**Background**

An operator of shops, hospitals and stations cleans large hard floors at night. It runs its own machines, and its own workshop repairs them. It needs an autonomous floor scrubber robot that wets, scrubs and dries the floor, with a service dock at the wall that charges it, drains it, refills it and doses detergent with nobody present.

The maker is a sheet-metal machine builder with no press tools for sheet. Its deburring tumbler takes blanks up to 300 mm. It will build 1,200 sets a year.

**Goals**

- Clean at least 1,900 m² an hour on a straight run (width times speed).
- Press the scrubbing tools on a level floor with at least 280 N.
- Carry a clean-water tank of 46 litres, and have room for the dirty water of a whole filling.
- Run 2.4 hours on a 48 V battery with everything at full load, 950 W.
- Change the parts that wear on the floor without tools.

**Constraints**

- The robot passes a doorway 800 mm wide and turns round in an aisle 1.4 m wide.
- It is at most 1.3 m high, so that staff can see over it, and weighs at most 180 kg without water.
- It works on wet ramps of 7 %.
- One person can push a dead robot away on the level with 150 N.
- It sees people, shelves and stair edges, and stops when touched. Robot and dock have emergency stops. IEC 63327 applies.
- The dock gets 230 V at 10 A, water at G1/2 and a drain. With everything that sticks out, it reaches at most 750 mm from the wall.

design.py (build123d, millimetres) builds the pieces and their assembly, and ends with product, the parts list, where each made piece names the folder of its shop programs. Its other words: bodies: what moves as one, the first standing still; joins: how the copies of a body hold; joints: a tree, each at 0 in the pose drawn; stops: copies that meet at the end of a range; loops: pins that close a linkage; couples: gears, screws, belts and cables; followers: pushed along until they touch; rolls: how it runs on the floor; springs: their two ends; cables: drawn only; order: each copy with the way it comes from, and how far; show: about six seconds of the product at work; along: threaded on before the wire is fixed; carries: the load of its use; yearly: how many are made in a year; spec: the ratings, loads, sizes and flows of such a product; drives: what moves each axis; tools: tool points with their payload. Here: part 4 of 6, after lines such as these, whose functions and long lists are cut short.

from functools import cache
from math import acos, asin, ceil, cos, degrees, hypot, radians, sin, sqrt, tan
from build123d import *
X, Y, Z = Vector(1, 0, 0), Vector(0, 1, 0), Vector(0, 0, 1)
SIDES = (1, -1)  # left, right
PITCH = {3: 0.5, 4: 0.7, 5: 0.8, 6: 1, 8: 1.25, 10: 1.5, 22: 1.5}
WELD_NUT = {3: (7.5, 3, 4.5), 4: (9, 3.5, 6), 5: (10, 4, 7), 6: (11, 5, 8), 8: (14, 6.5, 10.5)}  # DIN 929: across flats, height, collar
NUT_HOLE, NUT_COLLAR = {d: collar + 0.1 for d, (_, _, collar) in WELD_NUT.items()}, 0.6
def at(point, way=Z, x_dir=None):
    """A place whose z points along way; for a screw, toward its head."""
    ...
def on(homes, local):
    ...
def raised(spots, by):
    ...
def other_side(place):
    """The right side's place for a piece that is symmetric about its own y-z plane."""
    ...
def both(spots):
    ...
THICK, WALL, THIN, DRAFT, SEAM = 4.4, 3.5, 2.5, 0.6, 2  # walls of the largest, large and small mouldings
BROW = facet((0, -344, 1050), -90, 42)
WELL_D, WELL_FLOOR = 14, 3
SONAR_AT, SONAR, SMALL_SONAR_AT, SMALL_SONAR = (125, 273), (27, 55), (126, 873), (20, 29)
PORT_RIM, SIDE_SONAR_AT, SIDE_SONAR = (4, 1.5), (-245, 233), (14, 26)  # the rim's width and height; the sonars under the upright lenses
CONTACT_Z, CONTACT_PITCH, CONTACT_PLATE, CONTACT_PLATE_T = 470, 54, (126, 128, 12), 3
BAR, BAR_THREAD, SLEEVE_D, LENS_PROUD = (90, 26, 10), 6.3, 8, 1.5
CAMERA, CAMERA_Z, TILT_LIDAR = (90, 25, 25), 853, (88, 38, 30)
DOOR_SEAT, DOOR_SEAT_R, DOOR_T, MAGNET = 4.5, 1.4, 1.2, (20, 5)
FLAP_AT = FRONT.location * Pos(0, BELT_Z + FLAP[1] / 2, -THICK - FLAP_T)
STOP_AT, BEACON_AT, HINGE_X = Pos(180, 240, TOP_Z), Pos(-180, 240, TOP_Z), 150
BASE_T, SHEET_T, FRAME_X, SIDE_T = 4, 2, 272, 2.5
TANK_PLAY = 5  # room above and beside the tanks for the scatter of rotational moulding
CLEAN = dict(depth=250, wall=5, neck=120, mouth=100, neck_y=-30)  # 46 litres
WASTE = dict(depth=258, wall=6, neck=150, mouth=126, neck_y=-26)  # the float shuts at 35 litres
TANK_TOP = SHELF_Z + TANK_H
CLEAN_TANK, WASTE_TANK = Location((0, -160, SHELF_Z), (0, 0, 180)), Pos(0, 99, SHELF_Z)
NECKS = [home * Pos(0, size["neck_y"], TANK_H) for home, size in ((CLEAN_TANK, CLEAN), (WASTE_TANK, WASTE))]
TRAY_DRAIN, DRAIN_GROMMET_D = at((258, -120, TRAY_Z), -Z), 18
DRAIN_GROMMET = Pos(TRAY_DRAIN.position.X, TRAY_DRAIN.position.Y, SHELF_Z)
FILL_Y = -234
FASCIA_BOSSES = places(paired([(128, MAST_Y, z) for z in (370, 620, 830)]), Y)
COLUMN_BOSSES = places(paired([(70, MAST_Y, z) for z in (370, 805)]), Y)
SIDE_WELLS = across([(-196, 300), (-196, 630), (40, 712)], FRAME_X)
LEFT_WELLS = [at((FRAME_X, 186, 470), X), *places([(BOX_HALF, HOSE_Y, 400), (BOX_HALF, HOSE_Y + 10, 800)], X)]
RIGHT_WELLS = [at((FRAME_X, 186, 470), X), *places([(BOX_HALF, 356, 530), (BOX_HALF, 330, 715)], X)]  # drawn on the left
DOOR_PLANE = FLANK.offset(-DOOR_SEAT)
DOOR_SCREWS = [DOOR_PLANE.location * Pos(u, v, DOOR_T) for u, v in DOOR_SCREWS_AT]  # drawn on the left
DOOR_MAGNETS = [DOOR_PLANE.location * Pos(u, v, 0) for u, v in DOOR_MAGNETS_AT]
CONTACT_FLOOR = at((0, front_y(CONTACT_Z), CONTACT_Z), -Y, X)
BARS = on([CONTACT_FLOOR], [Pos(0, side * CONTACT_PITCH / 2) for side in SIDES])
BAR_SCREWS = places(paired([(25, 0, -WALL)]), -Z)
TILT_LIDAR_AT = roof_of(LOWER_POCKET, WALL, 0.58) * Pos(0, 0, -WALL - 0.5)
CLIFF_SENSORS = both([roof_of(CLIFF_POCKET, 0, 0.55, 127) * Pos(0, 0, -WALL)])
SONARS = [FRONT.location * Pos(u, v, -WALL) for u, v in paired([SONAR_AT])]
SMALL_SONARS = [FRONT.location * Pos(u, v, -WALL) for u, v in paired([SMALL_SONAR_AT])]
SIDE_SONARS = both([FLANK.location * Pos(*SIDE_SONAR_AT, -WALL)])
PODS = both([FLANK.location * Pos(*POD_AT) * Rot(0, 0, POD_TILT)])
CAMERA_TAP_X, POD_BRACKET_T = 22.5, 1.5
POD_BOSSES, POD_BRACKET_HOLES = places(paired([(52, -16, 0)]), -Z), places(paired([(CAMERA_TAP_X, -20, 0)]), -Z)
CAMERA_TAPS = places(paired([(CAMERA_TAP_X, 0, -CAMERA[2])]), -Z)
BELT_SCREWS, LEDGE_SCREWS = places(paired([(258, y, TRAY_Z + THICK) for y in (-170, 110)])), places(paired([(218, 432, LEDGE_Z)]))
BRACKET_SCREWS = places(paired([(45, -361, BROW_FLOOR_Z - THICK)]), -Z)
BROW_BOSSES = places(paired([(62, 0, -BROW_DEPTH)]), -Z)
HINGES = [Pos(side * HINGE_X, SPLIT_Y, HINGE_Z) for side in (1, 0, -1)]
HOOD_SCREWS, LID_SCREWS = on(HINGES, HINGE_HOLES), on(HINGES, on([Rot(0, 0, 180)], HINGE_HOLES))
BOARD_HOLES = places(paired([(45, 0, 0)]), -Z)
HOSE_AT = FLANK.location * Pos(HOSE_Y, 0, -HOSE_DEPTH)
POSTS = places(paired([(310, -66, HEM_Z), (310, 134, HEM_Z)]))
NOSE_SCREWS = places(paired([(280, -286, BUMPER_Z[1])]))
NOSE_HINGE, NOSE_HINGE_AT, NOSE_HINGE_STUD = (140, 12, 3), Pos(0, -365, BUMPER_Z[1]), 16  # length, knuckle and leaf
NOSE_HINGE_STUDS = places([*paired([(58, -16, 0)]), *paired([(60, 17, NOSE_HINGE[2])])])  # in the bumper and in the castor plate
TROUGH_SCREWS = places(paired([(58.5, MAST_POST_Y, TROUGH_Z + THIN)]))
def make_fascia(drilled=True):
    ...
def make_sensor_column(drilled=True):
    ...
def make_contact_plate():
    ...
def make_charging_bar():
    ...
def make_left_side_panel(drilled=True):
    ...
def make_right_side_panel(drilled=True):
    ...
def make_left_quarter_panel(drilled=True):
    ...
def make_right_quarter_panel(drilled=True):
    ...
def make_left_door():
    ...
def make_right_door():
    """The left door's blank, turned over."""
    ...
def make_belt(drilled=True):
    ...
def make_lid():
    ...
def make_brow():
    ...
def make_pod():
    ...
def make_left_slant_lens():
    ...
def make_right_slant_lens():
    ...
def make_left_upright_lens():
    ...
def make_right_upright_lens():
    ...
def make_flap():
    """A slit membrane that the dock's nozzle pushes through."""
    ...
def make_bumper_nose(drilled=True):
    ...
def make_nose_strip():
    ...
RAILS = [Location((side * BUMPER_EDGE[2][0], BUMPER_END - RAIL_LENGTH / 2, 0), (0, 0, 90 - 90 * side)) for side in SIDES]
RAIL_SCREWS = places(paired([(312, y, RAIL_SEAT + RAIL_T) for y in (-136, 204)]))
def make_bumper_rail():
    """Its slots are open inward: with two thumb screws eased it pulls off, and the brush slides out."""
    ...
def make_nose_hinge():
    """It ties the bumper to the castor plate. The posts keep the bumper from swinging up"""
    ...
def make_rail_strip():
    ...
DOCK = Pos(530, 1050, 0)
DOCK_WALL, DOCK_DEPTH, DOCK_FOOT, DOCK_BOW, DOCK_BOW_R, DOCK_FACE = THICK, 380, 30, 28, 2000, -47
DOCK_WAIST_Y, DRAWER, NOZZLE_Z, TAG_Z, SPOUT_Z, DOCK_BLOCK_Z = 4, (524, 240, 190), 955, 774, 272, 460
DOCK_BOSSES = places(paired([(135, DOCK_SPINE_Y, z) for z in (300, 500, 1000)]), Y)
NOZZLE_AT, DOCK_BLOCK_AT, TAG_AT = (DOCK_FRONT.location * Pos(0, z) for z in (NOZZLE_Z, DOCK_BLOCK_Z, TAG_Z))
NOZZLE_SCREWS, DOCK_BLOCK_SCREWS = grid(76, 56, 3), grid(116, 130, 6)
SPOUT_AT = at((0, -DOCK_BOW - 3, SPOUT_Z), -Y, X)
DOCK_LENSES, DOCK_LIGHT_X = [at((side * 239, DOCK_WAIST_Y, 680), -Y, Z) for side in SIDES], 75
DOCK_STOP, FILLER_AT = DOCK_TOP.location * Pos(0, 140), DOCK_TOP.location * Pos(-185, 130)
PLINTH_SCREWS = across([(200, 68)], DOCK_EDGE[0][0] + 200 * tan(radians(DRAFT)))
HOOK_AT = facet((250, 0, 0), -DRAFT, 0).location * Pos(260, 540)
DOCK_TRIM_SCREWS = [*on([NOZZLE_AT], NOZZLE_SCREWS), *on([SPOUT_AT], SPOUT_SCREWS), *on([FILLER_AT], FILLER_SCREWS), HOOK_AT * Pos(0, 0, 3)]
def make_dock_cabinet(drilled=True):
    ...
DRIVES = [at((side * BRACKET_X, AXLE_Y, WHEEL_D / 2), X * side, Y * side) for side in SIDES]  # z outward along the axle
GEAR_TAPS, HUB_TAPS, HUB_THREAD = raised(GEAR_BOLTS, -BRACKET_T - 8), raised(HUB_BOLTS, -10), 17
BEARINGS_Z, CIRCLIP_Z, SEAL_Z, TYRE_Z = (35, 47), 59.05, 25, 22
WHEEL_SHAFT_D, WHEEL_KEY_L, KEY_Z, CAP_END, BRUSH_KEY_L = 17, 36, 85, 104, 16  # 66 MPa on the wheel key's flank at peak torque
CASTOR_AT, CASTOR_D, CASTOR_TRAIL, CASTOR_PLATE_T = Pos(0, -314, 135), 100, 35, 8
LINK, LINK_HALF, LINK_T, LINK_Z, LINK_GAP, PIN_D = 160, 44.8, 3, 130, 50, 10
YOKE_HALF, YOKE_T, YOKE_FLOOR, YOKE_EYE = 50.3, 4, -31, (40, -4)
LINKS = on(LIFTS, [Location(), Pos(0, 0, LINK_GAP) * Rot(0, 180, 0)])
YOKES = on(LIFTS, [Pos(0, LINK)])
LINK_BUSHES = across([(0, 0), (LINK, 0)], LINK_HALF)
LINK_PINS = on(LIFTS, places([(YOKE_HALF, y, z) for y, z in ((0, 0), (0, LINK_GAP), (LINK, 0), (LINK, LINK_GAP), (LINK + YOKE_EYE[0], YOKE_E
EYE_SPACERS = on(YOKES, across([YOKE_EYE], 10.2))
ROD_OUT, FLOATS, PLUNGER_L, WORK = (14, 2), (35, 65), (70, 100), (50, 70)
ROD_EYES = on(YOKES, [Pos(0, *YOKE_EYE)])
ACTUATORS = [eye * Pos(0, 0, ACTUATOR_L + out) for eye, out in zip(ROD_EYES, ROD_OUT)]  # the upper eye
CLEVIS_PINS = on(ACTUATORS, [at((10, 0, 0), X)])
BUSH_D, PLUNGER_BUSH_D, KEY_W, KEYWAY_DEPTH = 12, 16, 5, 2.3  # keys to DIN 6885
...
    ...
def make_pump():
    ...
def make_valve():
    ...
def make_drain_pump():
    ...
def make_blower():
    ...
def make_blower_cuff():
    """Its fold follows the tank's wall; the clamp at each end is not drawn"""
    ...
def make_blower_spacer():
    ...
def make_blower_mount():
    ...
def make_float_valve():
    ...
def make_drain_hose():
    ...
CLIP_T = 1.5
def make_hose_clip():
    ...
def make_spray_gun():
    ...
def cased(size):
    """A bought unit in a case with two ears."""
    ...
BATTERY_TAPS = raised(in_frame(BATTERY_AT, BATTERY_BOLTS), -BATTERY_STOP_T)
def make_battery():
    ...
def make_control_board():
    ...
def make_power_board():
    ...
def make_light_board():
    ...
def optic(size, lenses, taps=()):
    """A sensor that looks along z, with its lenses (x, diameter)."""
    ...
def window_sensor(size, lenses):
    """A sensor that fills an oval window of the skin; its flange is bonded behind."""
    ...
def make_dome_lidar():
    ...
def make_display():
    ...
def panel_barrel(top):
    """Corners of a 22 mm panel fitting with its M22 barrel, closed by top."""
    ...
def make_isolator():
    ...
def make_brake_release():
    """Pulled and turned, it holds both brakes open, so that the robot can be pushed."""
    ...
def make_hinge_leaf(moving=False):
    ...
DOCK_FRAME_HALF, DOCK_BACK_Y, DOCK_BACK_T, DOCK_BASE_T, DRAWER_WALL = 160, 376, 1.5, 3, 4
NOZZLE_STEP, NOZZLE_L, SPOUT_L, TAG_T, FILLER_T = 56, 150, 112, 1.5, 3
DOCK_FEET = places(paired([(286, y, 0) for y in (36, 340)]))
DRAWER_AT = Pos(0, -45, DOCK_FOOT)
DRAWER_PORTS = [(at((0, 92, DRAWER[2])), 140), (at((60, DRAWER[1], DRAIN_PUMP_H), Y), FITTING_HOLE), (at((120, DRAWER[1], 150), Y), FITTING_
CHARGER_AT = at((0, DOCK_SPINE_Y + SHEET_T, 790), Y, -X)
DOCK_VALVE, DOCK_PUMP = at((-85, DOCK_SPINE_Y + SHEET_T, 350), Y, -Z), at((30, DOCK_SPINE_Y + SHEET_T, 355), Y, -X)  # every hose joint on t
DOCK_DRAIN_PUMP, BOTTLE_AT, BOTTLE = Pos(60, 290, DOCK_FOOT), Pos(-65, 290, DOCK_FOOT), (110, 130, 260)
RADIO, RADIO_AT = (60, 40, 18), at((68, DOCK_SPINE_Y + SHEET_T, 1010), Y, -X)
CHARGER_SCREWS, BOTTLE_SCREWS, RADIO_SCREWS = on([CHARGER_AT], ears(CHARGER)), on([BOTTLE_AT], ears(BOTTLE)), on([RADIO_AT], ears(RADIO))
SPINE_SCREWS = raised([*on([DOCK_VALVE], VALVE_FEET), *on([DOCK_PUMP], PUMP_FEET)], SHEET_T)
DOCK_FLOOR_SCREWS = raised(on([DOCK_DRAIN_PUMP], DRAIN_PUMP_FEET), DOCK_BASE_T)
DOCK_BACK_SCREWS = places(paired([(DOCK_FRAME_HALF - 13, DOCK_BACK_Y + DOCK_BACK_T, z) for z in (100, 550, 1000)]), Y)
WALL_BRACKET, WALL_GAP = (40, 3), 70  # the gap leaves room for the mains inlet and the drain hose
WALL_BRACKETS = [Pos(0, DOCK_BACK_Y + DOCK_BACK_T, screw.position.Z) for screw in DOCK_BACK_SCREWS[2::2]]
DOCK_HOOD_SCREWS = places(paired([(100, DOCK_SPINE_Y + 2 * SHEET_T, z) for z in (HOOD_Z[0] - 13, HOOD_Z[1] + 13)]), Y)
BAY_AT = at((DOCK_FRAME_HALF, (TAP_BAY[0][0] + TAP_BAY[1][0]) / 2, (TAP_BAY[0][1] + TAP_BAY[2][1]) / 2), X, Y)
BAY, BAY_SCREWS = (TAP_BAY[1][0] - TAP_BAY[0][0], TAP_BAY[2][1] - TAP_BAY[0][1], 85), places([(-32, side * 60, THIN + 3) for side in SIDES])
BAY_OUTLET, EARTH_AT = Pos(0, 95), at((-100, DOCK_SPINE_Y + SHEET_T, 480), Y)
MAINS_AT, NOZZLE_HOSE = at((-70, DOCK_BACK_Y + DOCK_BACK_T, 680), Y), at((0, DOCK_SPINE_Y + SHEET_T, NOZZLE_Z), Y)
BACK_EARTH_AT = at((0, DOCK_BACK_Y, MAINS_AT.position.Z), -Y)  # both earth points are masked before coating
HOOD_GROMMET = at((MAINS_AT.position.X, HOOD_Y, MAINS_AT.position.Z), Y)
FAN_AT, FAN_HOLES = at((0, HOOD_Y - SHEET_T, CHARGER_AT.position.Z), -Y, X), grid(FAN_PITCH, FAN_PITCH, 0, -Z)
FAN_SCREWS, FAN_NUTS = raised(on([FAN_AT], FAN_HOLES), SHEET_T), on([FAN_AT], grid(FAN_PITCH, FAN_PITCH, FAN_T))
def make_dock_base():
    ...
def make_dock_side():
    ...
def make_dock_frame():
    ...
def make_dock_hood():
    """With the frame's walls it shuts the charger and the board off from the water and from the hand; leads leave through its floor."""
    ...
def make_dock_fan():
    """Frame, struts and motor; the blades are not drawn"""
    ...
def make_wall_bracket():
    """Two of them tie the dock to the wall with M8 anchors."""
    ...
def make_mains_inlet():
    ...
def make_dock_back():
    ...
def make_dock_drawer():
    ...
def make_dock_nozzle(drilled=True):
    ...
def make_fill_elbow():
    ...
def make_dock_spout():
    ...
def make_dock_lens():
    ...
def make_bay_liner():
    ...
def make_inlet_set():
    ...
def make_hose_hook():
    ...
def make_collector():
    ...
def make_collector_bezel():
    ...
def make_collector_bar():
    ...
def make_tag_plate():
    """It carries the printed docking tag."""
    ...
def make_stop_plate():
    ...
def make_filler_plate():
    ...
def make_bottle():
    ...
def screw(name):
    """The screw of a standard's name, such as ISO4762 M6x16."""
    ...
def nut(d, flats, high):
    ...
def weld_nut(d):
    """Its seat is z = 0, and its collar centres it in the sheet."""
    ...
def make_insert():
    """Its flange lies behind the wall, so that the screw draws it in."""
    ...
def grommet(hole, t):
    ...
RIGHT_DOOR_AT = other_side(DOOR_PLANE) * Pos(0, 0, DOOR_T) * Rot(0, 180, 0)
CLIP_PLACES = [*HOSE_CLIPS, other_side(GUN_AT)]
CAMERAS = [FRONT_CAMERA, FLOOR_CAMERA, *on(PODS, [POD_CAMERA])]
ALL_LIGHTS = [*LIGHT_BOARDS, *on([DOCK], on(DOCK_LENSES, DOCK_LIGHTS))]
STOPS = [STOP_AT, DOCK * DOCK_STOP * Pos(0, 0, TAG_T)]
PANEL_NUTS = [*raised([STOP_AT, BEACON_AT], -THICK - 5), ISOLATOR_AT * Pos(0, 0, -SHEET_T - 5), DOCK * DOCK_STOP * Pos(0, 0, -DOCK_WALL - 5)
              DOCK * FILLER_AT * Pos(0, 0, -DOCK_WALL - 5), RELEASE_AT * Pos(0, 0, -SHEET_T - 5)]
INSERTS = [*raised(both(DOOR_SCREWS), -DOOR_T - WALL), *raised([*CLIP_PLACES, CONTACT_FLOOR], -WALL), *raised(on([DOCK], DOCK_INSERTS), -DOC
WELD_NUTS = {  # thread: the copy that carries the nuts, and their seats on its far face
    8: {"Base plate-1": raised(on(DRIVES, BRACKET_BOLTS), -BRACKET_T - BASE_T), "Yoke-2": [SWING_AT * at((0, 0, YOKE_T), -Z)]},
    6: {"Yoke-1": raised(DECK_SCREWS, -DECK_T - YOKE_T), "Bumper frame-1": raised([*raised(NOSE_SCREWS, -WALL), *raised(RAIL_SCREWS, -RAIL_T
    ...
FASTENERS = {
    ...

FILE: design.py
    "Post screw": ("ISO4762 M6x16", raised(POSTS, BASE_T)),
    "Bumper screw": ("ISO4762 M6x16", on(POSTS, [at((0, 0, -POST_L - BUMPER_FRAME_T), -Z)])),
    "Nose screw": ("ISO7380 M6x16", raised(NOSE_SCREWS, 2)),
    "Floor screw": ("ISO4762 M4x10", FLOOR_SCREWS),
    "Tank screw": ("ISO7380 M6x20", raised(TANK_WASHERS, 2)),
    "Front screw": ("ISO4762 M5x12", MAST_SCREWS),
    "Cover screw": ("ISO4762 M4x8", COVER_SCREWS),
    "Wall screw": ("ISO4762 M4x8", WALL_SCREWS),
    "Mast screw": ("ISO4762 M4x8", [*on([SENSOR_HUB_AT], ears(HUB_BOX)), *BRACKET_FEET]),
    "Board screw": ("ISO7380 M3x6", on([CONTROL_AT, POWER_AT, DOCK * DOCK_CONTROL_AT], BOARD_SCREWS)),
    "Blower screw": ("ISO4762 M5x8", raised(BLOWER_MOUNTS, MOUNT_H + 3)),
    "Sensor screw": ("ISO4762 M3x6", raised([*on(CAMERAS[:2], CAMERA_TAPS), *on([TILT_LIDAR_AT], TILT_TAPS), *on([DOME], LIDAR_TAPS)], SHEET_T)),
    "Pod sensor screw": ("ISO4762 M3x6", raised(on(CAMERAS[2:], CAMERA_TAPS), POD_BRACKET_T)),
    "Pod bracket screw": ("ISO4762 M3x10", raised(on(PODS, POD_BRACKET_HOLES), THICK)),
    "Pod screw": ("TAPPING 2.9x13", raised(on(PODS, POD_BOSSES), THICK)),
    "Fascia screw": ("TAPPING 4.8x16", raised([*FASCIA_BOSSES, *COLUMN_BOSSES], SHEET_T)),
    "Bar screw": ("ISO4762 M5x10", raised(on(BARS, BAR_SCREWS), 1.5)),
    "Contact plate screw": ("ISO7380 M4x10", raised([CONTACT_FLOOR], CONTACT_PLATE_T)),
    "Light screw": ("TAPPING 2.9x9.5", on(ALL_LIGHTS, BOARD_HOLES)),
    "Trough screw": ("ISO4762 M4x10", TROUGH_SCREWS),
    "Panel screw": ("ISO7380 M5x10", raised([*SIDE_WELLS, *LEFT_WELLS, *map(other_side, RIGHT_WELLS)], WELL_FLOOR)),
    "Clip screw": ("ISO7380 M4x8", raised(CLIP_PLACES, CLIP_T)),
    "Door screw": ("ISO7380 M4x8", both(DOOR_SCREWS)),
    "Back screw": ("ISO7380 M4x8", BACK_SCREWS),
    "Belt screw": ("ISO7380 M5x12", BELT_SCREWS),
    "Ledge screw": ("ISO7380 M6x16", raised(LEDGE_SCREWS, 2)),
    "Lidar bracket screw": ("ISO7380 M4x10", BRACKET_SCREWS),
    "Brow screw": ("TAPPING 4.2x16", raised(on([BROW.location], BROW_BOSSES), SHEET_T)),
    "Hinge screw": ("TAPPING 4.2x16", [*HOOD_SCREWS, *LID_SCREWS]),
    "Cabinet screw": ("TAPPING 4.8x16", on([DOCK], raised(DOCK_BOSSES, SHEET_T))),
    "Dock trim screw": ("ISO7380 M4x10", on([DOCK], DOCK_TRIM_SCREWS)),
    "Collector screw": ("ISO7380 M4x12", on([DOCK * DOCK_BLOCK_AT], DOCK_BLOCK_SCREWS)),
    "Dock unit screw": ("ISO4762 M4x10", on([DOCK], [*CHARGER_SCREWS, *RADIO_SCREWS, *BOTTLE_SCREWS, *SPINE_SCREWS, *DOCK_FLOOR_SCREWS])),
    "Earth screw": ("ISO4762 M4x8", [DOCK * EARTH_AT * at((0, 0, -SHEET_T), -Z), DOCK * BACK_EARTH_AT * at((0, 0, -DOCK_BACK_T), -Z)]),
    "Bay screw": ("ISO4762 M4x12", on([DOCK * BAY_AT], BAY_SCREWS)),
    "Dock back screw": ("ISO7380 M4x8", on([DOCK], DOCK_BACK_SCREWS[:2])),
    "Wall bracket screw": ("ISO4762 M4x12", on([DOCK], raised(DOCK_BACK_SCREWS[2:], WALL_BRACKET[1]))),
    "Dock hood screw": ("ISO4762 M4x8", on([DOCK], DOCK_HOOD_SCREWS)),
    "Fan screw": ("ISO4762 M4x35", on([DOCK], FAN_SCREWS)),
    "Plinth screw": ("ISO7380 M4x12", on([DOCK], PLINTH_SCREWS)),
}


def each(spots, piece):
    return [spot * piece for spot in spots]


def weld_nuts(d):
    return each([seat for seats in WELD_NUTS[d].values() for seat in seats], weld_nut(d))


def fitted(name):
    return each(FASTENERS[name][1], screw(FASTENERS[name][0]))


if __name__ == "__main__":
    assembly = Compound(children=[
        Location() * make_base_plate(),  # Base plate-1
        *each(TUBES, make_cross_tube()),  # Cross tube
        Location() * make_battery_stop(),  # Battery stop-1
        Location() * make_left_side_frame(),  # Left side frame-1
        Location() * make_right_side_frame(),  # Right side frame-1
        Location() * make_shelf(),  # Shelf-1
        Location() * make_sensor_mast(),  # Sensor mast-1
        *each(MAST_POSTS, make_mast_post()),  # Mast post
        Location() * make_rear_box(),  # Rear box-1
        *each(BELT_BRACKETS, make_belt_bracket()),  # Belt bracket
        Location() * make_link_tower(),  # Link tower-1
        ACTUATORS[0] * make_actuator_tower(),  # Actuator tower-1
        ACTUATORS[1] * make_squeegee_tower(),  # Squeegee tower-1
        *each(EJECTORS, make_ejector_pin()),  # Ejector pin
        CASTOR_AT * Pos(0, 0, CASTOR_PLATE_T) * make_castor_post(),  # Castor post-1
        CASTOR_AT * Pos(0, 0, CASTOR_PLATE_T + POST_TUBE[2]) * make_castor_doubler(),  # Castor doubler-1
        CASTOR_AT * make_castor_plate(),  # Castor plate-1
        CASTOR_AT * make_castor_top(),  # Castor top-1
        CASTOR_AT * make_castor_fork(),  # Castor fork-1
        CASTOR_AT * CASTOR_AXLE * wheel(12.05, CASTOR_D, 32, 6),  # Castor wheel-1
        *each(DRIVES, make_wheel_bracket()),  # Wheel bracket
        *each(DRIVES, make_stub_axle()),  # Stub axle
        *each(DRIVES, make_gear_housing()),  # Gear housing
        *each(DRIVES, make_planet_carrier()),  # Planet carrier
        *each(DRIVES, make_motor_housing()),  # Motor housing
        *each(DRIVES, make_stator()),  # Stator
        *each(DRIVES, make_rotor()),  # Rotor
        *each(DRIVES, make_brake()),  # Brake
        *each(DRIVES, make_encoder()),  # Encoder
        *each(on(DRIVES, [Pos(0, 0, z) for z in BEARINGS_Z]), ring(25, 32, 0, 12)),  # Bearing inner ring
        *each(on(DRIVES, [Pos(0, 0, z) for z in BEARINGS_Z]), ring(32, 47, 0, 12)),  # Bearing outer ring
        *each(raised(DRIVES, SEAL_Z), ring(30, 42, 0, 7)),  # Hub seal
        *each(raised(DRIVES, CIRCLIP_Z), make_circlip()),  # Circlip
        *each(DRIVES, make_wheel_hub()),  # Wheel hub
        *each(DRIVES, make_rim()),  # Rim
        *each(DRIVES, make_tyre()),  # Tyre
        *each(DRIVES, make_drive_cap()),  # Drive cap
        *each(on(DRIVES, [Pos(WHEEL_SHAFT_D / 2 - 3, 0, KEY_Z)]), key(WHEEL_KEY_L)),  # Wheel key
        *each(on(DISCS, [Pos(5, 0, -18)]), key(BRUSH_KEY_L)),  # Key
        *each(LINKS, make_link()),  # Link
        *each(on(LINKS, LINK_BUSHES), bush(PIN_D + 0.03, BUSH_D, 4, 18, 1)),  # Link bush
        *each(YOKES, make_yoke()),  # Yoke
        *each(LINK_PINS, make_link_pin()),  # Link pin
        *each(CLEVIS_PINS, make_clevis_pin()),  # Clevis pin
        *each(CLIPS, make_e_clip()),  # E-clip
        *each(EYE_SPACERS, make_eye_spacer()),  # Eye spacer
        *each(ACTUATORS, make_actuator()),  # Actuator
        *each(ROD_EYES, make_actuator_rod()),  # Actuator rod
        *each(ACTUATORS, make_clevis()),  # Clevis
        *each(raised(ACTUATORS, CLEVIS_H), ring(11, 34, 0, SEAT_T)),  # Spring seat
        ACTUATORS[0] * Pos(0, 0, CLEVIS_H + SEAT_T) * plunger(PLUNGER_L[0]),  # Plunger-1
        ACTUATORS[1] * Pos(0, 0, CLEVIS_H + SEAT_T) * plunger(PLUNGER_L[1]),  # Long plunger-1
        TOWER_TOPS[0] * Pos(0, 0, -TOWER_T) * make_wide_plunger_bush(),  # Wide plunger bush-1
        TOWER_TOPS[1] * Pos(0, 0, -TOWER_T) * make_plunger_bush(),  # Plunger bush-1
        *each(TOWER_TOPS, ring(13, 24, 0, HEAD_WASHER_T)),  # Head washer
        ACTUATORS[0] * Pos(0, 0, CLEVIS_H + SEAT_T) * make_deck_spring(),  # Deck spring-1
        ACTUATORS[1] * Pos(0, 0, CLEVIS_H + SEAT_T) * make_squeegee_spring(),  # Squeegee spring-1
        DECK * make_deck_plate(),  # Deck plate-1
        DECK * make_skirt(),  # Skirt-1
        *each(DECK_NOZZLES, make_deck_nozzle()),  # Deck nozzle
        *each(DISCS, make_brush_motor()),  # Brush motor
        *each(DISCS, make_brush_shaft()),  # Brush shaft
        *each(DISCS, make_brush_hub()),  # Brush hub
        *each(DISCS, make_hub_cone()),  # Hub cone
        *each(on(DISCS, DRIVE_STUDS), make_drive_stud()),  # Drive stud
        *each([*NOSE_SCREWS, *TANK_WASHERS, *LEDGE_SCREWS], ring(6.6, 22, 0, 2)),  # Large washer
        *each(raised(on(DISCS, HUB_MAGNETS), -MAGNET[1]), make_magnet()),  # Brush magnet
        *each(DISCS, make_brush()),  # Brush
        *each(DISCS, make_keeper_ring()),  # Keeper ring
        SWING_AT * make_swing_pin(),  # Swing pin-1
        YOKES[1] * Pos(0, 0, YOKE_FLOOR + YOKE_T + 1 - STOP_STUD_L) * make_stop_stud(),  # Stop stud-1
        *each([SWING_AT * Pos(0, 0, z) for z in (-WASHER_T, -2 * WASHER_T - ARM_T - SWING_PLAY)], make_thrust_washer()),  # Thrust washer
        Location() * make_squeegee_arm(),  # Squeegee arm-1
        Location() * make_squeegee_body(),  # Squeegee body-1
        Location() * make_support_bar(),  # Support bar-1
        Location() * make_rear_blade(),  # Rear blade-1
        Location() * make_front_blade(),  # Front blade-1
        Location() * make_rear_band(),  # Rear band-1
        Location() * make_front_band(),  # Front band-1
        *each(KNOBS, make_star_knob()),  # Star knob
        *each(ROLLERS, make_roller_axle()),  # Roller axle
        *each(ROLLERS, make_end_roller()),  # End roller
        *each(raised(ROLLERS, 55), revolved([(0, -70), (6, -70), (6, 0), (12, 0), (12, 3), (18, 4), (18, 9, 1), (0, 10)])),  # Thumb screw
        *each(SUPPORTS, make_support_axle()),  # Support axle
        *each(raised(SUPPORTS, 12), wheel(10.05, 50, 18, 3)),  # Support wheel
        *each(raised(SUPPORTS, -ARM_T - 6.8), nut(8, 13, 6.8)),  # Support nut
        *each(POSTS, make_bumper_post()),  # Bumper post
        Location() * make_bumper_frame(),  # Bumper frame-1
        Location() * make_bumper_apron(),  # Bumper apron-1
        NOSE_HINGE_AT * make_nose_hinge(),  # Nose hinge-1
        *each(on([NOSE_HINGE_AT], [*raised(NOSE_HINGE_STUDS[:2], -WALL - BUMPER_FRAME_T - 5.2), *raised(NOSE_HINGE_STUDS[2:], -CASTOR_PLATE_T - 5.2)]), nut(6, 10, 5.2)),  # Hinge nut
        Location() * make_bumper_nose(),  # Bumper nose-1
        Location() * make_nose_strip(),  # Nose strip-1
        *each(RAILS, make_bumper_rail()),  # Bumper rail
        *each(RAILS, make_rail_strip()),  # Rail strip
        *each([*RAIL_SCREWS, *raised(SUPPORTS, 22)], revolved([(0, -12), (6, -12), (6, 0), (14, 0), (14, 6), (24, 7), (24, 13, 1), (0, 14)])),  # Rail screw
        BATTERY_AT * make_battery(),  # Battery-1
        STRAINER_AT * make_strainer(),  # Strainer-1
        *each([*PUMPS, DOCK * DOCK_PUMP], make_pump()),  # Pump
        *each([VALVES[0], DOCK * DOCK_VALVE], make_valve()),  # Valve
        VALVES[1] * make_valve(),  # Diverter-1
        *each([DRAIN_PUMP_AT, DOCK * DOCK_DRAIN_PUMP], make_drain_pump()),  # Drain pump
        CLEAN_TANK * make_clean_tank(),  # Clean tank-1
        WASTE_TANK * make_waste_tank(),  # Waste tank-1
        *each(TANK_BOSSES, make_tank_boss()),  # Tank boss
        *each(raised(TANK_BOSSES, BOSS_H), ring(6.6, 22, 0, TANK_PLAY)),  # Tank pad
        MOUTHS[0] * make_tank_cap(),  # Tank cap-1
        MOUTHS[1] * Pos(0, 0, BASKET_RIM) * make_waste_cap(),  # Waste cap-1
        MOUTHS[1] * make_debris_basket(),  # Debris basket-1
        NECKS[0] * neck_seal(CLEAN),  # Clean neck seal-1
        NECKS[1] * neck_seal(WASTE),  # Waste neck seal-1
        Pos(0, FILL_Y, TANK_TOP) * revolved([(33, 2), (50, 2), (50, 0), (FILL_HOLE, 0), (FILL_HOLE, -5), (44, -5), (FILL_HOLE, -8), (33, -8)]),  # Fill grommet-1
        OVERFLOW_AT * make_overflow_pipe(),  # Overflow pipe-1
        TRAY_DRAIN * fitting(11.9, 9, 4, 22),  # Tray fitting-1
        CLEAN_FITTING * fitting(FITTING_HOLE, 9, SPIGOT_L, 22),  # Small fitting-1
        RINSE_FITTING * make_rinse_head(),  # Rinse head-1
        *each([*LEVEL_SENSORS, DOCK * DRAWER_AT * DRAWER_PORTS[2][0]], make_level_sensor()),  # Level sensor
        *each([WASTE_FITTING, DOCK * DRAWER_AT * DRAWER_PORTS[1][0]], fitting(FITTING_HOLE, 17, SPIGOT_L, 22)),  # Drain fitting
        DUMP_FITTING * make_dump_fitting(),  # Dump fitting-1
        DUMP_ELBOW_AT * make_dump_elbow(),  # Dump elbow-1
        FLOAT_VALVE_AT * make_air_fitting(),  # Air fitting-1
        AIR_FITTINGS[1] * make_inlet_fitting(),  # Inlet fitting-1
        AIR_FITTINGS[0] * make_blower_cuff(),  # Blower cuff-1
        PORT_FITTING * make_drain_outlet(),  # Drain outlet-1
        FLOAT_VALVE_AT * Pos(0, 0, -SPIGOT_L - 3) * make_float_valve(),  # Float valve-1
        Location() * make_fill_trough(),  # Fill trough-1
        BLOWER_AT * make_blower(),  # Blower-1
        *each(BLOWER_MOUNTS, make_blower_mount()),  # Blower mount
        *each(BLOWER_FEET, make_blower_spacer()),  # Blower spacer
        HOSE_AT * make_drain_hose(),  # Drain hose-1
        *each(CLIP_PLACES, make_hose_clip()),  # Hose clip
        CLIP_PLACES[2] * make_spray_gun(),  # Spray gun-1
        COMPUTER_AT * cased(COMPUTER),  # Computer-1
        DRIVERS[0] * cased(DRIVER),  # Traction driver-1
        DRIVERS[1] * cased(DRIVER),  # Brush driver-1
        CONVERTER_AT * cased(CONVERTER),  # Converter-1
        CONTACTOR_AT * cased(CONTACTOR),  # Contactor-1
        SAFETY_AT * cased(SAFETY_RELAY),  # Safety relay-1
        DIODE_AT * cased(CHARGE_DIODE),  # Charge diode-1
        SENSOR_HUB_AT * cased(HUB_BOX),  # Sensor hub-1
        *each([CONTROL_AT, DOCK * DOCK_CONTROL_AT], make_control_board()),  # Control board
        POWER_AT * make_power_board(),  # Power board-1
        Location() * make_board_cover(),  # Board cover-1
        Location() * make_edge_strip(),  # Edge strip-1
        Location() * make_cable_seal(),  # Cable seal-1
        *each([*STANDOFFS, *on([DOCK], DOCK_STANDOFFS)], ring(3, STANDOFF_D, 0, STANDOFF_H)),  # Standoff
        ISOLATOR_AT * make_isolator(),  # Isolator-1
        RELEASE_AT * make_brake_release(),  # Brake release-1
        *each(STOPS, revolved(panel_barrel([(40, 0), (40, 4), (22, 4), (22, 14), (0, 14)]))),  # Stop switch
        *each(STOPS, revolved([(22, 4), (36, 4), (36, 22), (42, 26), (42, 36, 3), (0, 38), (0, 14), (22, 14)])),  # Stop button
        STOP_AT * revolved([(40, 0), (62, 0), (62, 16), (56, 18), (40, 18)]),  # Stop collar-1
        STOP_AT * revolved([(52, 18), (56, 18), (62, 20), (66, 44, 2), (62, 44), (58, 22), (52, 21)]),  # Stop guard-1
        BEACON_AT * revolved(panel_barrel([(56, 0), (52, 45, 20), (0, 46)])),  # Beacon-1

        *each(PANEL_NUTS, nut(22, 27, 5)),  # Panel nut
        *each(CAMERAS, optic(CAMERA, [(-28, 10), (-8, 12), (12, 7), (30, 10)], CAMERA_TAPS)),  # Depth camera
        TILT_LIDAR_AT * optic(TILT_LIDAR, [(-20, 27), (20, 27)], TILT_TAPS),  # Tilted lidar-1
        DOME * make_dome_lidar(),  # Dome lidar-1
        *each(CLIFF_SENSORS, optic((28, 14, 8), [(-5, 5), (5, 5)])),  # Cliff sensor
        *each(SONARS, window_sensor(SONAR, [(-13, 17), (13, 17)])),  # Sonar
        *each([*SMALL_SONARS, *REAR_SONARS], window_sensor(SMALL_SONAR, [(0, 8)])),  # Small sonar
        *each(SIDE_SONARS, window_sensor(SIDE_SONAR, [(0, 8)])),  # Side sonar
        DISPLAY_AT * make_display(),  # Display-1
        Location() * make_sensor_bracket(),  # Sensor bracket-1
        Location() * make_lidar_bracket(),  # Lidar bracket-1
        Location() * make_fascia(),  # Fascia-1
        Location() * make_sensor_column(),  # Sensor column-1
        CONTACT_FLOOR * make_contact_plate(),  # Contact plate-1
        *each(BARS, make_charging_bar()),  # Charging bar
        *each(on(BARS, BAR_SCREWS), bush(5.3, SLEEVE_D, WALL + 1.5, 13, 1.5)),  # Contact sleeve
        Location() * make_left_slant_lens(),  # Left slant lens-1
        Location() * make_right_slant_lens(),  # Right slant lens-1
        Location() * make_left_upright_lens(),  # Left upright lens-1
        Location() * make_right_upright_lens(),  # Right upright lens-1
        *each(ALL_LIGHTS, make_light_board()),  # Light board
        Location() * make_left_side_panel(),  # Left side panel-1
        Location() * make_right_side_panel(),  # Right side panel-1
        Location() * make_left_quarter_panel(),  # Left quarter panel-1
        Location() * make_right_quarter_panel(),  # Right quarter panel-1
        DOOR_PLANE.location * make_left_door(),  # Left door-1
        RIGHT_DOOR_AT * make_right_door(),  # Right door-1
        *each(raised(both(DOOR_MAGNETS), -MAGNET[1]), make_magnet()),  # Door magnet
        Location() * make_back_panel(),  # Back panel-1
        Location() * make_belt(),  # Belt-1
        FLAP_AT * make_flap(),  # Flap-1
        *each(PODS, make_camera_bracket()),  # Camera bracket
        *each(PODS, make_pod()),  # Pod
        BROW.location * make_brow(),  # Brow-1
        Location() * make_lid(),  # Lid-1
        *each(HINGES, make_hinge_leaf()),  # Fixed hinge leaf
        *each(HINGES, make_hinge_leaf(moving=True)),  # Lid hinge leaf
        DOCK * make_dock_base(),  # Dock base-1
        DOCK * make_dock_frame(),  # Dock frame-1
        DOCK * make_dock_side(),  # Dock side-1
        *each(on([DOCK], DOCK_FEET), revolved([(0, 0), (90, 0), (90, 4), (40, 14), (10, 15), (10, 52), (0, 52)])),  # Dock foot
        *each(on(on([DOCK], DOCK_FEET), [Pos(0, 0, DOCK_FOOT - DOCK_BASE_T - 8.4), Pos(0, 0, DOCK_FOOT)]), nut(10, 16, 8.4)),  # Foot nut
        DOCK * make_dock_cabinet(),  # Dock cabinet-1
        DOCK * make_dock_back(),  # Dock back-1
        DOCK * make_dock_hood(),  # Dock hood-1
        *each(on([DOCK], WALL_BRACKETS), make_wall_bracket()),  # Wall bracket
        DOCK * DOCK_STOP * make_stop_plate(),  # Stop plate-1
        DOCK * DRAWER_AT * make_dock_drawer(),  # Transfer tank-1
        DOCK * NOZZLE_AT * make_dock_nozzle(),  # Dock nozzle-1
        DOCK * SPOUT_AT * make_dock_spout(),  # Dock spout-1
        DOCK * TAG_AT * make_tag_plate(),  # Tag plate-1
        DOCK * NOZZLE_AT * make_fill_elbow(),  # Fill elbow-1
        DOCK * FILLER_AT * make_filler_plate(),  # Filler plate-1
        DOCK * FILLER_AT * Pos(0, 0, FILLER_T) * revolved(panel_barrel([(64, 0), (64, 5), (58, 9), (0, 9)])),  # Detergent filler-1
        DOCK * RADIO_AT * cased(RADIO),  # Dock radio-1
        *each(on([DOCK], DOCK_LENSES), make_dock_lens()),  # Dock lens
        DOCK * DOCK_BLOCK_AT * make_collector(),  # Collector-1
        DOCK * DOCK_BLOCK_AT * make_collector_bezel(),  # Collector bezel-1
        *each(on([DOCK * DOCK_BLOCK_AT], [Pos(0, CONTACT_Z - DOCK_BLOCK_Z + side * CONTACT_PITCH / 2) for side in SIDES]), make_collector_bar()),  # Collector bar
        DOCK * CHARGER_AT * cased(CHARGER),  # Charger-1
        DOCK * FAN_AT * make_dock_fan(),  # Dock fan-1
        DOCK * BOTTLE_AT * make_bottle(),  # Detergent bottle-1
        DOCK * BAY_AT * make_bay_liner(),  # Bay liner-1
        DOCK * BAY_AT * make_inlet_set(),  # Inlet set-1
        DOCK * HOOK_AT * make_hose_hook(),  # Hose hook-1
        DOCK * MAINS_AT * make_mains_inlet(),  # Mains inlet-1
        *each(INSERTS, make_insert()),  # Insert
        *weld_nuts(3),  # M3 weld nut
        *weld_nuts(4),  # M4 weld nut
        *weld_nuts(5),  # M5 weld nut
        *weld_nuts(6),  # M6 weld nut
        *weld_nuts(8),  # M8 weld nut
        EXHAUST_AT * grommet(EXHAUST_GROMMET_D, BASE_T),  # Exhaust grommet-1
        DRAIN_GROMMET * grommet(DRAIN_GROMMET_D, SHEET_T),  # Drain grommet-1
        *each([*DECK_HOSES, *BRAKE_CABLES], grommet(HOSE_GROMMET_D, BASE_T)),  # Hose grommet
        *each(MOTOR_CABLES, grommet(GROMMET_D, BASE_T)),  # Floor grommet
        *each([*SHELF_CABLES, *MAST_CABLES, DOCK * NOZZLE_HOSE, DOCK * HOOD_GROMMET], grommet(GROMMET_D, SHEET_T)),  # Wall grommet
        *fitted("Battery bolt"),  # Battery bolt
        *fitted("Bracket bolt"),  # Bracket bolt
        *fitted("Gear bolt"),  # Gear bolt
        *fitted("Hub bolt"),  # Hub bolt
        *fitted("Castor bolt"),  # Castor bolt
        *fitted("Deck screw"),  # Deck screw
        *fitted("Brush motor screw"),  # Brush motor screw
        *fitted("Brush hub screw"),  # Brush hub screw
        *fitted("Swing screw"),  # Swing screw
        *fitted("Support screw"),  # Support screw
        *each([*REAR_SCREWS, *FRONT_SCREWS], revolved([(0, -12), (4, -12), (4, 0), (8, 0), (8, 5.5), (16, 6), (16, 9, 1), (0, 9.5)])),  # Band screw
        *fitted("Post screw"),  # Post screw
        *fitted("Bumper screw"),  # Bumper screw
        *fitted("Nose screw"),  # Nose screw
        *fitted("Floor screw"),  # Floor screw
        *fitted("Tank screw"),  # Tank screw
        *fitted("Front screw"),  # Front screw
        *fitted("Cover screw"),  # Cover screw
        *fitted("Wall screw"),  # Wall screw
        *fitted("Mast screw"),  # Mast screw
        *fitted("Board screw"),  # Board screw
        *fitted("Blower screw"),  # Blower screw
        *fitted("Sensor screw"),  # Sensor screw
        *fitted("Pod sensor screw"),  # Pod sensor screw
        *fitted("Pod bracket screw"),  # Pod bracket screw
        *fitted("Pod screw"),  # Pod screw
        *fitted("Fascia screw"),  # Fascia screw
        *fitted("Bar screw"),  # Bar screw
        *fitted("Contact plate screw"),  # Contact plate screw
        *fitted("Light screw"),  # Light screw
        *fitted("Trough screw"),  # Trough screw
        *fitted("Panel screw"),  # Panel screw
        *fitted("Clip screw"),  # Clip screw
        *fitted("Door screw"),  # Door screw
        *fitted("Back screw"),  # Back screw
        *fitted("Belt screw"),  # Belt screw
        *fitted("Ledge screw"),  # Ledge screw
        *fitted("Lidar bracket screw"),  # Lidar bracket screw
        *fitted("Brow screw"),  # Brow screw
        *fitted("Hinge screw"),  # Hinge screw
        *fitted("Cabinet screw"),  # Cabinet screw
        *fitted("Dock trim screw"),  # Dock trim screw
        *fitted("Collector screw"),  # Collector screw
        *fitted("Dock unit screw"),  # Dock unit screw
        *each(on([DOCK], [EARTH_AT, BACK_EARTH_AT]), ring(4.3, 9, 0, 1)),  # Earth lug
        *each(raised(on([DOCK], [EARTH_AT, BACK_EARTH_AT]), 1), nut(4, 7, 3.2)),  # Earth nut
        *fitted("Earth screw"),  # Earth screw
        *fitted("Bay screw"),  # Bay screw
        *fitted("Dock back screw"),  # Dock back screw
        *fitted("Wall bracket screw"),  # Wall bracket screw
        *fitted("Dock hood screw"),  # Dock hood screw
        *fitted("Fan screw"),  # Fan screw
        *each(on([DOCK], FAN_NUTS), nut(4, 7, 3.2)),  # Fan nut
        *fitted("Plinth screw"),  # Plinth screw
    ])


# ---------------------------------------------------------------- product
GREY, CHARCOAL, BLACK, POWDER, LENS = "#a4a8ae paint", "#4a4b4f paint", "#232426 plastic", "black paint", "#7ff3f7 plastic"
STEEL, STAINLESS, ALUMINIUM = "mild steel S235", "stainless steel 304", "aluminium 6061-T6"
MADE = [
    (STEEL, POWDER, ["Base plate", "Cross tube", "Left side frame", "Right side frame", "Shelf", "Sensor mast", "Rear box", "Link tower", "Actuator tower", "Castor post", "Castor plate",
                     "Castor doubler", "Link", "Yoke", "Squeegee arm", "Bumper frame", "Sensor bracket", "Lidar bracket", "Camera bracket", "Dock base", "Dock frame", "Dock side",
                     "Battery stop", "Mast post", "Belt bracket", "Squeegee tower", "Ejector pin", "Stop stud", "Support bar", "Bumper apron", "Wall bracket"]),
    (STEEL, "#333437 paint", ["Bumper rail"]),
    ("structural steel S355", POWDER, ["Wheel bracket"]),
    ("steel DC01", "#38393c paint", ["Left door", "Right door"]),
    ("aluminium 5052-H32", GREY, ["Back panel"]),
    ("aluminium 5052-H32", CHARCOAL, ["Dock back"]),
    ("aluminium 5052-H32", "aluminium", ["Board cover", "Dock hood"]),
    ("stainless steel 303", "stainless steel", ["Stub axle", "Drive cap", "Clevis pin", "Swing pin", "Roller axle"]),
    ("stainless steel 303", "blackened steel", ["Bumper post"]),
    (STAINLESS, "stainless steel", ["Deck plate", "Eye spacer", "Link pin", "Rear band", "Front band"]),
    ("spring steel", "zinc steel", ["Deck spring", "Squeegee spring"]),
    (ALUMINIUM, "aluminium", ["Wheel hub", "Brush hub", "Hub cone"]),
    ("aluminium A356", POWDER, ["Squeegee body"]),
    ("copper", "nickel", ["Charging bar"]),
    ("PA6-GF30", BLACK, ["Rim"]),
    ("acetal (POM)", BLACK, ["Thrust washer", "Contact plate", "Plunger bush", "Wide plunger bush"]),
    ("rubber NR", "#45464a rubber", ["Tyre"]),
    ("rubber NR", "#a8323a rubber", ["Rear blade", "Front blade"]),
    ("rubber EPDM", "black rubber", ["Skirt", "Tank cap", "Waste cap"]),
    ("rubber EPDM", "#343538 rubber", ["Flap"]),
    ("HDPE", "#e4e4de plastic", ["Clean tank"]),
    ("HDPE", BLACK, ["Waste tank"]),
    ("HDPE", "#85878c plastic", ["Transfer tank"]),
    ("ABS", GREY, ["Left side panel", "Right side panel", "Left quarter panel", "Right quarter panel", "Lid"]),
    ("ABS", CHARCOAL, ["Fascia", "Belt"]),
    ("ABS V0", "#333437 paint", ["Dock cabinet"]),
    ("ABS", "#333437 paint", ["Bumper nose", "Filler plate", "Stop plate"]),
    ("PC-ABS V0", "#38393c plastic", ["Sensor column"]),
    ("PC-ABS", BLACK, ["Brow", "Pod"]),
    ("ABS", BLACK, ["Fill trough", "Dock nozzle", "Dock spout", "Bay liner"]),
    ("ABS", "white plastic", ["Tag plate"]),
    ("PC", LENS, ["Left slant lens", "Right slant lens", "Left upright lens", "Right upright lens", "Dock lens"]),
    ("FR4", "green", ["Control board", "Power board", "Light board"]),
]


def threads(spots, d, depth, start=0, male=False):
    return [{"male": male, "d": d, "pitch": PITCH[d], "from": tuple((s * Pos(0, 0, -start)).position), "to": tuple((s * Pos(0, 0, -depth)).position)} for s in spots]


def bought(name, finish, grams, material=None, tapped=None):
    return {"bought": name, "finish": finish, "grams": grams, **({"material": material} if material else {}), **({"threads": tapped} if tapped else {})}


HOME = [Location()]
TRACTION = "brushless planetary gearbox motor 48 V 250 W, 20:1, with Hall sensors, encoder and spring brake with release lever, IP65"
BRUSH_DRIVE = "brushless gear motor 48 V 200 W, 15:1, sealed, with Hall sensors"
ACTUATOR = "linear actuator 24 V 750 N, 75 mm stroke, self-locking, with end switches and Hall counter"
CASTOR, SUPPORT, HINGE = "swivel castor 100 x 32, plate 100 x 80, 150 kg", "guide wheel 50 x 18 on an M8 axle with an M6 thread in its end", "torque hinge 2 N m with stop"
STOP, COLLECTOR = "emergency stop switch 22 mm, two NC contacts 24 V 6 A, with guard", "sprung charging collector, two poles, 60 V 40 A"
BRUSH = "disc brush 254 mm, nylon bristles, with steel keeper ring"
PLUNGERS, PLUNGER_BUSHES, TOWER_NAMES = ("Plunger", "Long plunger"), ("Wide plunger bush", "Plunger bush"), ("Actuator tower", "Squeegee tower")
BARREL = threads(HOME, 22, 16, male=True)
BOUGHT = {
    "Gear housing": bought(TRACTION, "aluminium", 900, tapped=threads(GEAR_TAPS, 6, 15)),
    "Planet carrier": bought(TRACTION, "steel", 850), "Motor housing": bought(TRACTION, POWDER, 260), "Stator": bought(TRACTION, "copper", 600),
    "Rotor": bought(TRACTION, "steel", 350), "Brake": bought(TRACTION, "zinc steel", 480), "Encoder": bought(TRACTION, BLACK, 40),
    "Bearing inner ring": {"bought": "BEARING 6005"}, "Bearing outer ring": {"bought": "BEARING 6005"},
    "Hub seal": bought("radial lip seal 30 x 42 x 7", "black rubber", 8, "rubber NBR"),
    "Circlip": {**bought("circlip DIN 471 25 x 1.2", "blackened steel", 2, "spring steel"), "flexible": True},
    "Key": bought("parallel key DIN 6885 A 5 x 5 x 16", "steel", 3, "steel C45"), "Wheel key": bought("parallel key DIN 6885 A 5 x 5 x 36", "steel", 7, "steel C45"),
    "Castor top": bought(CASTOR, "zinc steel", 330), "Castor fork": bought(CASTOR, "zinc steel", 420), "Castor wheel": bought(CASTOR, "#6e6f72 rubber", 350),
    "Link bush": bought("flanged polymer bush 10 x 12 x 4", "#d9cf9a plastic", 0.5, "acetal (POM)"),
    "Head washer": bought("washer ISO 7089 12", "stainless steel", 6, STAINLESS),
    "E-clip": {"bought": "DIN6799 8"},
    "Actuator": bought(ACTUATOR, "aluminium", 780), "Actuator rod": bought(ACTUATOR, "chrome", 160, "steel C45"),
    "Clevis": bought("clevis DIN 71752 G 10 x 20", "zinc steel", 75, STEEL, threads([Pos(0, 0, CLEVIS_H)], 10, 20)),
    "Spring seat": bought("large washer ISO 7094 10", "zinc steel", 19, STEEL),
    **{name: bought(f"shoulder screw ISO 7379 12 x {shoulder}, M10", "stainless steel", round(25 + 0.9 * shoulder), STAINLESS, threads(HOME, 10, 16, male=True)) for name, shoulder in zip(PLUNGERS, PLUNGER_L)},
    "Drive stud": bought("pointed locating pin 10 with M6 thread", "stainless steel", 6, STAINLESS, threads(HOME, 6, 8, male=True)),
    "Nose strip": bought("safety edge 8k2, 27 mm high, IP65, made to the bumper's outline", "black rubber", 230, "rubber EPDM"),
    "Rail strip": bought("safety edge 8k2, 27 mm high, IP65, 472 mm long", "black rubber", 115, "rubber EPDM"),
    "Nose hinge": bought("cranked hinge 140 x 48 with four M6 studs", "blackened steel", 250, STEEL, threads(NOSE_HINGE_STUDS, 6, NOSE_HINGE_STUD, male=True)),
    "Rail screw": bought("knurled thumb screw DIN 464 M6 x 12", "blackened steel", 30, STAINLESS, threads(HOME, 6, 12, male=True)),
    "Band screw": bought("knurled thumb screw DIN 464 M4 x 12", "stainless steel", 9, STAINLESS, threads(HOME, 4, 12, male=True)),
    "Hinge nut": {"bought": "ISO4032 M6"}, "Support nut": {"bought": "ISO4032 M8"},
    "Deck nozzle": bought(f"snap-in hose barb 9 mm with {JET_D} mm restrictor", "black plastic", 4, "acetal (POM)"),
    "Brush motor": bought(BRUSH_DRIVE, POWDER, 3300, tapped=threads(raised(BRUSH_BOLTS, -DECK_T), 6, 14)),
    "Brush shaft": bought(BRUSH_DRIVE, "steel", 150, tapped=threads([at((0, 0, -30.8), -Z)], 6, 15.8)),
    "Large washer": bought("large washer ISO 7094 6", "stainless steel", 5, STAINLESS),
    "Brush magnet": {"bought": "MAGNET 20x5"}, "Door magnet": {"bought": "MAGNET 20x5"},
    "Brush": bought(BRUSH, "#7a2a30 plastic", 650), "Keeper ring": bought(BRUSH, "zinc steel", 135, STEEL),
    "Star knob": bought("star knob 50 with M8 x 16 stud", BLACK, 35, tapped=threads(HOME, 8, 16, male=True)),
    "Thumb screw": bought("knurled thumb screw M6 x 70", "blackened steel", 30, STAINLESS, threads(HOME, 6, 70, 40, True)),
    "End roller": bought("wall roller 105 x 28, plain bore 12", "#8d8e91 plastic", 190, "PA6"),
    "Support axle": bought(SUPPORT, "stainless steel", 17, tapped=[*threads(HOME, 8, 12, male=True), *threads([Pos(0, 0, 22)], 6, 14)]), "Support wheel": bought(SUPPORT, "#6e6f72 rubber", 35),
    "Battery": bought("LiFePO4 battery 48 V 60 Ah, 16 cells, with protection, thermistors, main fuse and CAN", "#2a3f66 paint", 28000, tapped=threads(BATTERY_TAPS, 8, 18)),
    "Strainer": bought("line strainer with shut-off cock, two outlets", "#d8dde0 plastic", 140, tapped=threads(STRAINER_FEET, 4, FOOT_T)),
    "Pump": bought("diaphragm pump 24 V 20 W with check valves and pressure switch", BLACK, 560, tapped=threads(PUMP_FEET, 4, FOOT_T)),
    "Valve": bought("solenoid valve 24 V 6 W, normally closed, with twin outlets", "#2f5fa8 plastic", 260, tapped=threads(VALVE_FEET, 4, FOOT_T)),
    "Diverter": bought("3/2 solenoid valve 24 V 6 W", "#2f5fa8 plastic", 260, tapped=threads(VALVE_FEET, 4, FOOT_T)),
    "Rinse head": bought("spin-weld spray head with 9 mm barb", "white plastic", 9, "HDPE"), "Level sensor": bought("ultrasonic level sensor 5 V 0.1 W in a spin-weld boss", "white plastic", 14, "HDPE"),
    "Blower cuff": bought("bellows cuff 38 x 58", "black rubber", 28, "rubber EPDM"),
    "Blower spacer": bought("hexagon spacer M5 x 55, male and female", "zinc steel", 35, STEEL, [*threads(HOME, 5, 6, male=True), *threads([Pos(0, 0, BLOWER_SPACER)], 5, 10)]),
    "Tank pad": bought("rubber washer 6.6 x 22 x 5", "black rubber", 2, "rubber EPDM"), "Fill grommet": bought("tank grommet 34 x 42 x 5", "black rubber", 8, "rubber EPDM"),
    "Clean neck seal": bought("closed-cell EPDM foam ring 125 x 155 x 8", "black rubber", 6, "foam"), "Waste neck seal": bought("closed-cell EPDM foam ring 155 x 185 x 8", "black rubber", 7, "foam"),
    "Cable seal": bought("closed-cell EPDM foam strip 30 x 15", "black rubber", 20, "foam"), "Edge strip": bought("self-adhesive U-profile 10 x 5 for 2 mm sheet", "black rubber", 14, "rubber EPDM"),
    "Debris basket": bought("debris basket 104 x 150 with 2 mm slits", "#e8c21a plastic", 110, "PP"), "Inlet fitting": bought("spin-weld hose barb 38 mm with tail", "white plastic", 38, "HDPE"),
    "Overflow pipe": bought("spin-weld standpipe with 17 mm barb", "white plastic", 43, "HDPE"), "Tray fitting": bought("flanged hose barb 9 mm", BLACK, 3, "ABS"),
    "Dump fitting": bought("spin-weld elbow with 30 mm barb", "white plastic", 16, "HDPE"), "Dump elbow": bought("hose elbow 30 mm", BLACK, 22, "PP"),
    "Fill elbow": bought("hose elbow 9 mm", BLACK, 4, "ABS"), "Detergent filler": bought("filler neck with cap and 19 mm barb", BLACK, 35, "PP", BARREL),
    "Dock radio": bought("radio link 24 V 1 W with CAN", "#3a3c40 plastic", 55),
    "Contact sleeve": bought("flanged brass sleeve 5.3 x 8 x 5", "brass", 2.2, "brass C360"), "Exhaust grommet": bought("grommet 54 x 4", "black rubber", 5, "rubber EPDM"),
    "Drain pump": bought("waste water pump 24 V 40 W with shut-off valve", BLACK, 700, tapped=threads(DRAIN_PUMP_FEET, 4, FOOT_T)),
    "Tank boss": bought("spin-weld boss with M6 brass insert", "white plastic", 12, "HDPE", threads([Pos(0, 0, BOSS_H)], 6, 14)),
    "Small fitting": bought("spin-weld hose barb 9 mm", "white plastic", 6, "HDPE"), "Drain fitting": bought("spin-weld hose barb 17 mm", "white plastic", 7, "HDPE"),
    "Air fitting": bought("spin-weld hose barb 38 mm with key notch", "white plastic", 18, "HDPE"), "Drain outlet": bought("down-turned outlet with 17 mm barb", BLACK, 11, "ABS"),
    "Float valve": bought("ball float shut-off with foam filter and keyed spigot", "white plastic", 70, "PP"),
    "Blower": bought("brushless bypass vacuum blower 48 V 350 W, 14 kPa, with sealed driver, enable input and silencer", "zinc steel", 1900),
    "Blower mount": bought("rubber bobbin 20 x 15, M5", "black rubber", 14, None, [*threads(HOME, 5, 8, male=True), *threads([Pos(0, 0, MOUNT_H)], 5, 7)]),
    "Drain hose": bought("corrugated drain hose 32 mm with cap", "black rubber", 220, "TPE"),
    "Hose clip": {**bought("pipe clip 32 mm", BLACK, 8, "PP"), "flexible": True}, "Spray gun": bought("spray gun with trigger", BLACK, 160),
    "Computer": bought("navigation computer 24 V 40 W with IMU, radio and CAN, IP65", "#3a3c40 paint", 1100),
    "Traction driver": bought("dual servo driver 48 V, 2 x 20 A peak, CAN, with safe torque off and brake outputs, IP65", "aluminium", 520),
    "Brush driver": bought("dual brushless driver 48 V, 2 x 12 A peak, CAN, with safe torque off, IP65", "aluminium", 480),
    "Converter": bought("DC converter 48 V to 24 V 12 A with overload cut-off, IP67", "aluminium", 380),
    "Contactor": bought("sealed DC contactor 80 V 100 A with precharge and mirror contact, coil 24 V", BLACK, 360),
    "Safety relay": bought("safety relay 24 V 3 W for a two-channel stop and 8k2 edges, with feedback input, IP67", "#e8c21a plastic", 220),
    "Charge diode": bought("ideal diode 80 V 60 A with 40 A fuse and output switch-off, IP67", "aluminium", 150),
    "Brake release": bought("latching pull handle for two Bowden cables", "red plastic", 85, tapped=BARREL),
    "Sensor hub": bought("USB, Ethernet and I/O hub 24 V 60 W, IP65", "#3a3c40 paint", 260),
    "Standoff": {"bought": "STANDOFF M3x8"}, "Earth nut": {"bought": "ISO4032 M4"},
    "Insert": bought("flanged knurled insert for plastics, M4", "brass", 1.6, "brass C360", threads([Pos(0, 0, 3.4)], 4, 6.4)),
    **{f"M{d} weld nut": bought(f"weld nut DIN 929 M{d}", POWDER, round(0.005 * flats ** 2 * high, 1), STEEL, threads([Pos(0, 0, NUT_COLLAR)], d, high)) for d, (flats, high, _) in WELD_NUT.items()},
    "Hose grommet": bought("grommet 22 x 4", "black rubber", 2, "rubber EPDM"), "Floor grommet": bought("grommet 30 x 4", "black rubber", 3, "rubber EPDM"),
    "Wall grommet": bought("grommet 30 x 2", "black rubber", 2.3, "rubber EPDM"), "Drain grommet": bought("grommet 18 x 2", "black rubber", 1.3, "rubber EPDM"),
    "Isolator": bought("battery isolator switch 60 V 63 A", "red plastic", 90, tapped=BARREL),
    "Stop switch": bought(STOP, BLACK, 45, tapped=BARREL), "Stop button": bought(STOP, "#b8343e plastic", 12), "Stop collar": bought(STOP, BLACK, 18), "Stop guard": bought(STOP, "clear", 14),
    "Beacon": bought("LED beacon 24 V 2 W, amber", "#ff9d0a plastic", 70, tapped=BARREL),
    "Panel nut": bought("panel nut M22 x 1.5", BLACK, 3, "PA6", threads([Pos(0, 0, 5)], 22, 5)),
    "Depth camera": bought("stereo depth camera, USB 5 V 3 W", "#1a1a1d plastic", 75, tapped=threads(CAMERA_TAPS, 3, 6)),
    "Tilted lidar": bought("solid-state lidar 12 V 5 W", "#241c2c plastic", 130, tapped=threads(TILT_TAPS, 3, 6)),
    "Dome lidar": bought("3D dome lidar 24 V 7 W", "#111113 plastic", 265, tapped=threads(LIDAR_TAPS, 3, 7)),
    "Cliff sensor": bought("time-of-flight cliff sensor 5 V 0.3 W", BLACK, 5), "Sonar": bought("ultrasonic sensor 5 V 0.2 W", "#151517 plastic", 22),
    "Small sonar": bought("ultrasonic sensor with one transducer, 5 V 0.1 W", "#45464a plastic", 9), "Side sonar": bought("slim ultrasonic sensor, 5 V 0.1 W", "#2c2d30 plastic", 7),
    "Display": bought("touch display 10 inch with speaker, 24 V 8 W", "#111113 plastic", 480),
    "Fixed hinge leaf": bought(HINGE, BLACK, 55), "Lid hinge leaf": bought(HINGE, BLACK, 45),
    "Dock foot": bought("levelling foot 90, M10", BLACK, 130, tapped=threads([Pos(0, 0, 52)], 10, 37, male=True)), "Foot nut": {"bought": "ISO4032 M10"},
    "Collector": bought(COLLECTOR, "#18181a plastic", 520), "Collector bezel": bought(COLLECTOR, "#6b6c70 plastic", 60), "Collector bar": bought(COLLECTOR, "nickel", 150),
    "Charger": bought("battery charger 230 V to 58 V 25 A with fuse and 24 V auxiliary output, isolated, IP66", "aluminium", 2600),
    "Dock fan": bought("fan 80 x 80 x 25, 24 V 2.4 W, 70 m3/h, ball bearings, IP55", BLACK, 85), "Fan nut": {"bought": "ISO4032 M4"},
    "Detergent bottle": bought("detergent reservoir 3 l with foot, dip tube and vent", "#e4e4de plastic", 220, "HDPE"),
    "Inlet set": bought("water inlet set G1/2: ball valve, pressure regulator and backflow preventer", "#55565a paint", 750),
    "Earth lug": bought("ring terminal M4 with toothed washer", "tin", 0.5, "copper"), "Hose hook": bought("hose hook", "#3a3b3e plastic", 30), "Mains inlet": bought("mains inlet box 230 V 10 A, three poles, with 30 mA residual-current breaker and shrouded terminals, IP65", BLACK, 380, tapped=BARREL),
}


def copies(name, *numbers):
    return [f"{name}-{n}" for n in numbers]


def run(name, first, last):
    return copies(name, *range(first, last + 1))


def one(*names):
    return [f"{name}-1" for name in names]


def nth(n, *names):
    return [f"{name}-{n}" for name in names]


def share(name, n, per):
    """The n-th set of per copies."""
    return run(name, (n - 1) * per + 1, n * per)


def xyz(thing):
    return [round(v, 4) for v in (thing.position if isinstance(thing, Location) else thing)]


def axis_of(place):
    return Plane(place).z_dir


def put(names, way=Z, travel=120, **more):
    return {"put": [names] if isinstance(names, str) else names, "from": xyz(way), "travel": travel, **more}


def put_by(names, *moves):
    return {"put": [names] if isinstance(names, str) else names, "path": [xyz(m) for m in moves]}


def drive_in(name, first=1, last=None, reach=6):
    """The steps that set these screws, one for each direction; reach is their way beyond the hole."""
    size, spots = FASTENERS[name]
    ways = {}
    for n in range(first, (last or len(spots)) + 1):
        ways.setdefault(tuple(xyz(axis_of(spots[n - 1]))), []).append(f"{name}-{n}")
    return [put(names, way, float(size.split("x")[1]) + reach) for way, names in ways.items()]


def set_of(name, n, per):
    return drive_in(name, (n - 1) * per + 1, n * per)


def group(name, steps, way=Z, travel=200):
    return [{"group": name, "steps": steps}, put(f"@{name}", way, travel)]


NUTS = [(f"M{d} weld nut-{n}", host, seat) for d, hosts in WELD_NUTS.items() for n, (host, seat) in enumerate(((h, s) for h, seats in hosts.items() for s in seats), 1)]


def nuts_of(sheet):
    return [copy for copy, host, _ in NUTS if host == sheet]


def weld_on(sheet):
    return [put(copy, -axis_of(seat), 8) for copy, host, seat in NUTS if host == sheet]


def with_nuts(host, way=Z, travel=120, more=()):
    """A sheet that gets its weld nuts, and what more is fixed to it, before it goes in."""
    return group(f"{host} with nuts", [put(host), *weld_on(host), *more], way, travel)


def hinge(name, parent, child, place, axis, **more):
    return {"name": name, "type": "hinge", "on": parent, "moves": child, "at": xyz(place), "axis": xyz(axis), **more}


bodies, joints, loops, couples, drives, stops, springs, followers, joins = {"frame": []}, [], [], [], [], [], [], [], []
wheel_steps, lift_steps, disc_steps = [], [], []

for n, (side, home) in enumerate(zip(("left", "right"), DRIVES), 1):
    out, rings = axis_of(home), share("Bearing outer ring", n, 2)
    bodies[f"{side} wheel"] = [*nth(n, "Wheel hub", "Rim", "Tyre", "Drive cap", "Planet carrier", "Wheel key", "Hub seal"), *rings, *share("Hub bolt", n, 4)]
    bodies[f"{side} rotor"] = nth(n, "Rotor")
    joints += [hinge(f"{side} wheel", "frame", f"{side} wheel", home * Pos(0, 0, BEARINGS_Z[1]), X), hinge(f"{side} rotor", "frame", f"{side} rotor", home * Pos(0, 0, -92), X)]
    couples.append({"follows": f"{side} rotor", "drive": f"{side} wheel", "ratio": 20, "between": nth(n, "Rotor", "Planet carrier"), "unit": True})
    drives.append({"joint": f"{side} wheel", "by": nth(n, "Stator", "Rotor"), "rated": 15, "peak": 35, "speed": 690, "brake": True})
    joins += [[*nth(n, "Tyre", "Rim"), "glue"], [*nth(n, "Hub seal", "Wheel hub"), "press"], [*nth(n, "Wheel key", "Planet carrier"), "press"], [*nth(n, "Circlip", "Stub axle"), "snap"],
              *[[r, f"Wheel hub-{n}", "press"] for r in rings]]
    wheel_steps += group(f"{side} drive", [
        put(nth(n, "Wheel bracket")), put(nth(n, "Stub axle"), -out),
        put(nth(n, "Gear housing", "Planet carrier", "Motor housing", "Stator", "Rotor", "Brake", "Encoder"), -out), *set_of("Gear bolt", n, 4),
        *group(f"{side} hub", [put(nth(n, "Wheel hub")), put(nth(n, "Hub seal"), -out, 20),
                               *[put(nth(k, "Bearing inner ring", "Bearing outer ring"), out, 50) for k in (2 * n - 1, 2 * n)]], out, 90),
        put(nth(n, "Circlip"), out, 55), put(nth(n, "Wheel key"), Plane(home).x_dir, 20),
        *group(f"{side} tyre", [put(nth(n, "Rim")), put(nth(n, "Tyre"), out, 60)], out, 90), put(nth(n, "Drive cap"), out, 55), *set_of("Hub bolt", n, 4)], -Z, 220)
    wheel_steps += set_of("Bracket bolt", n, 4)
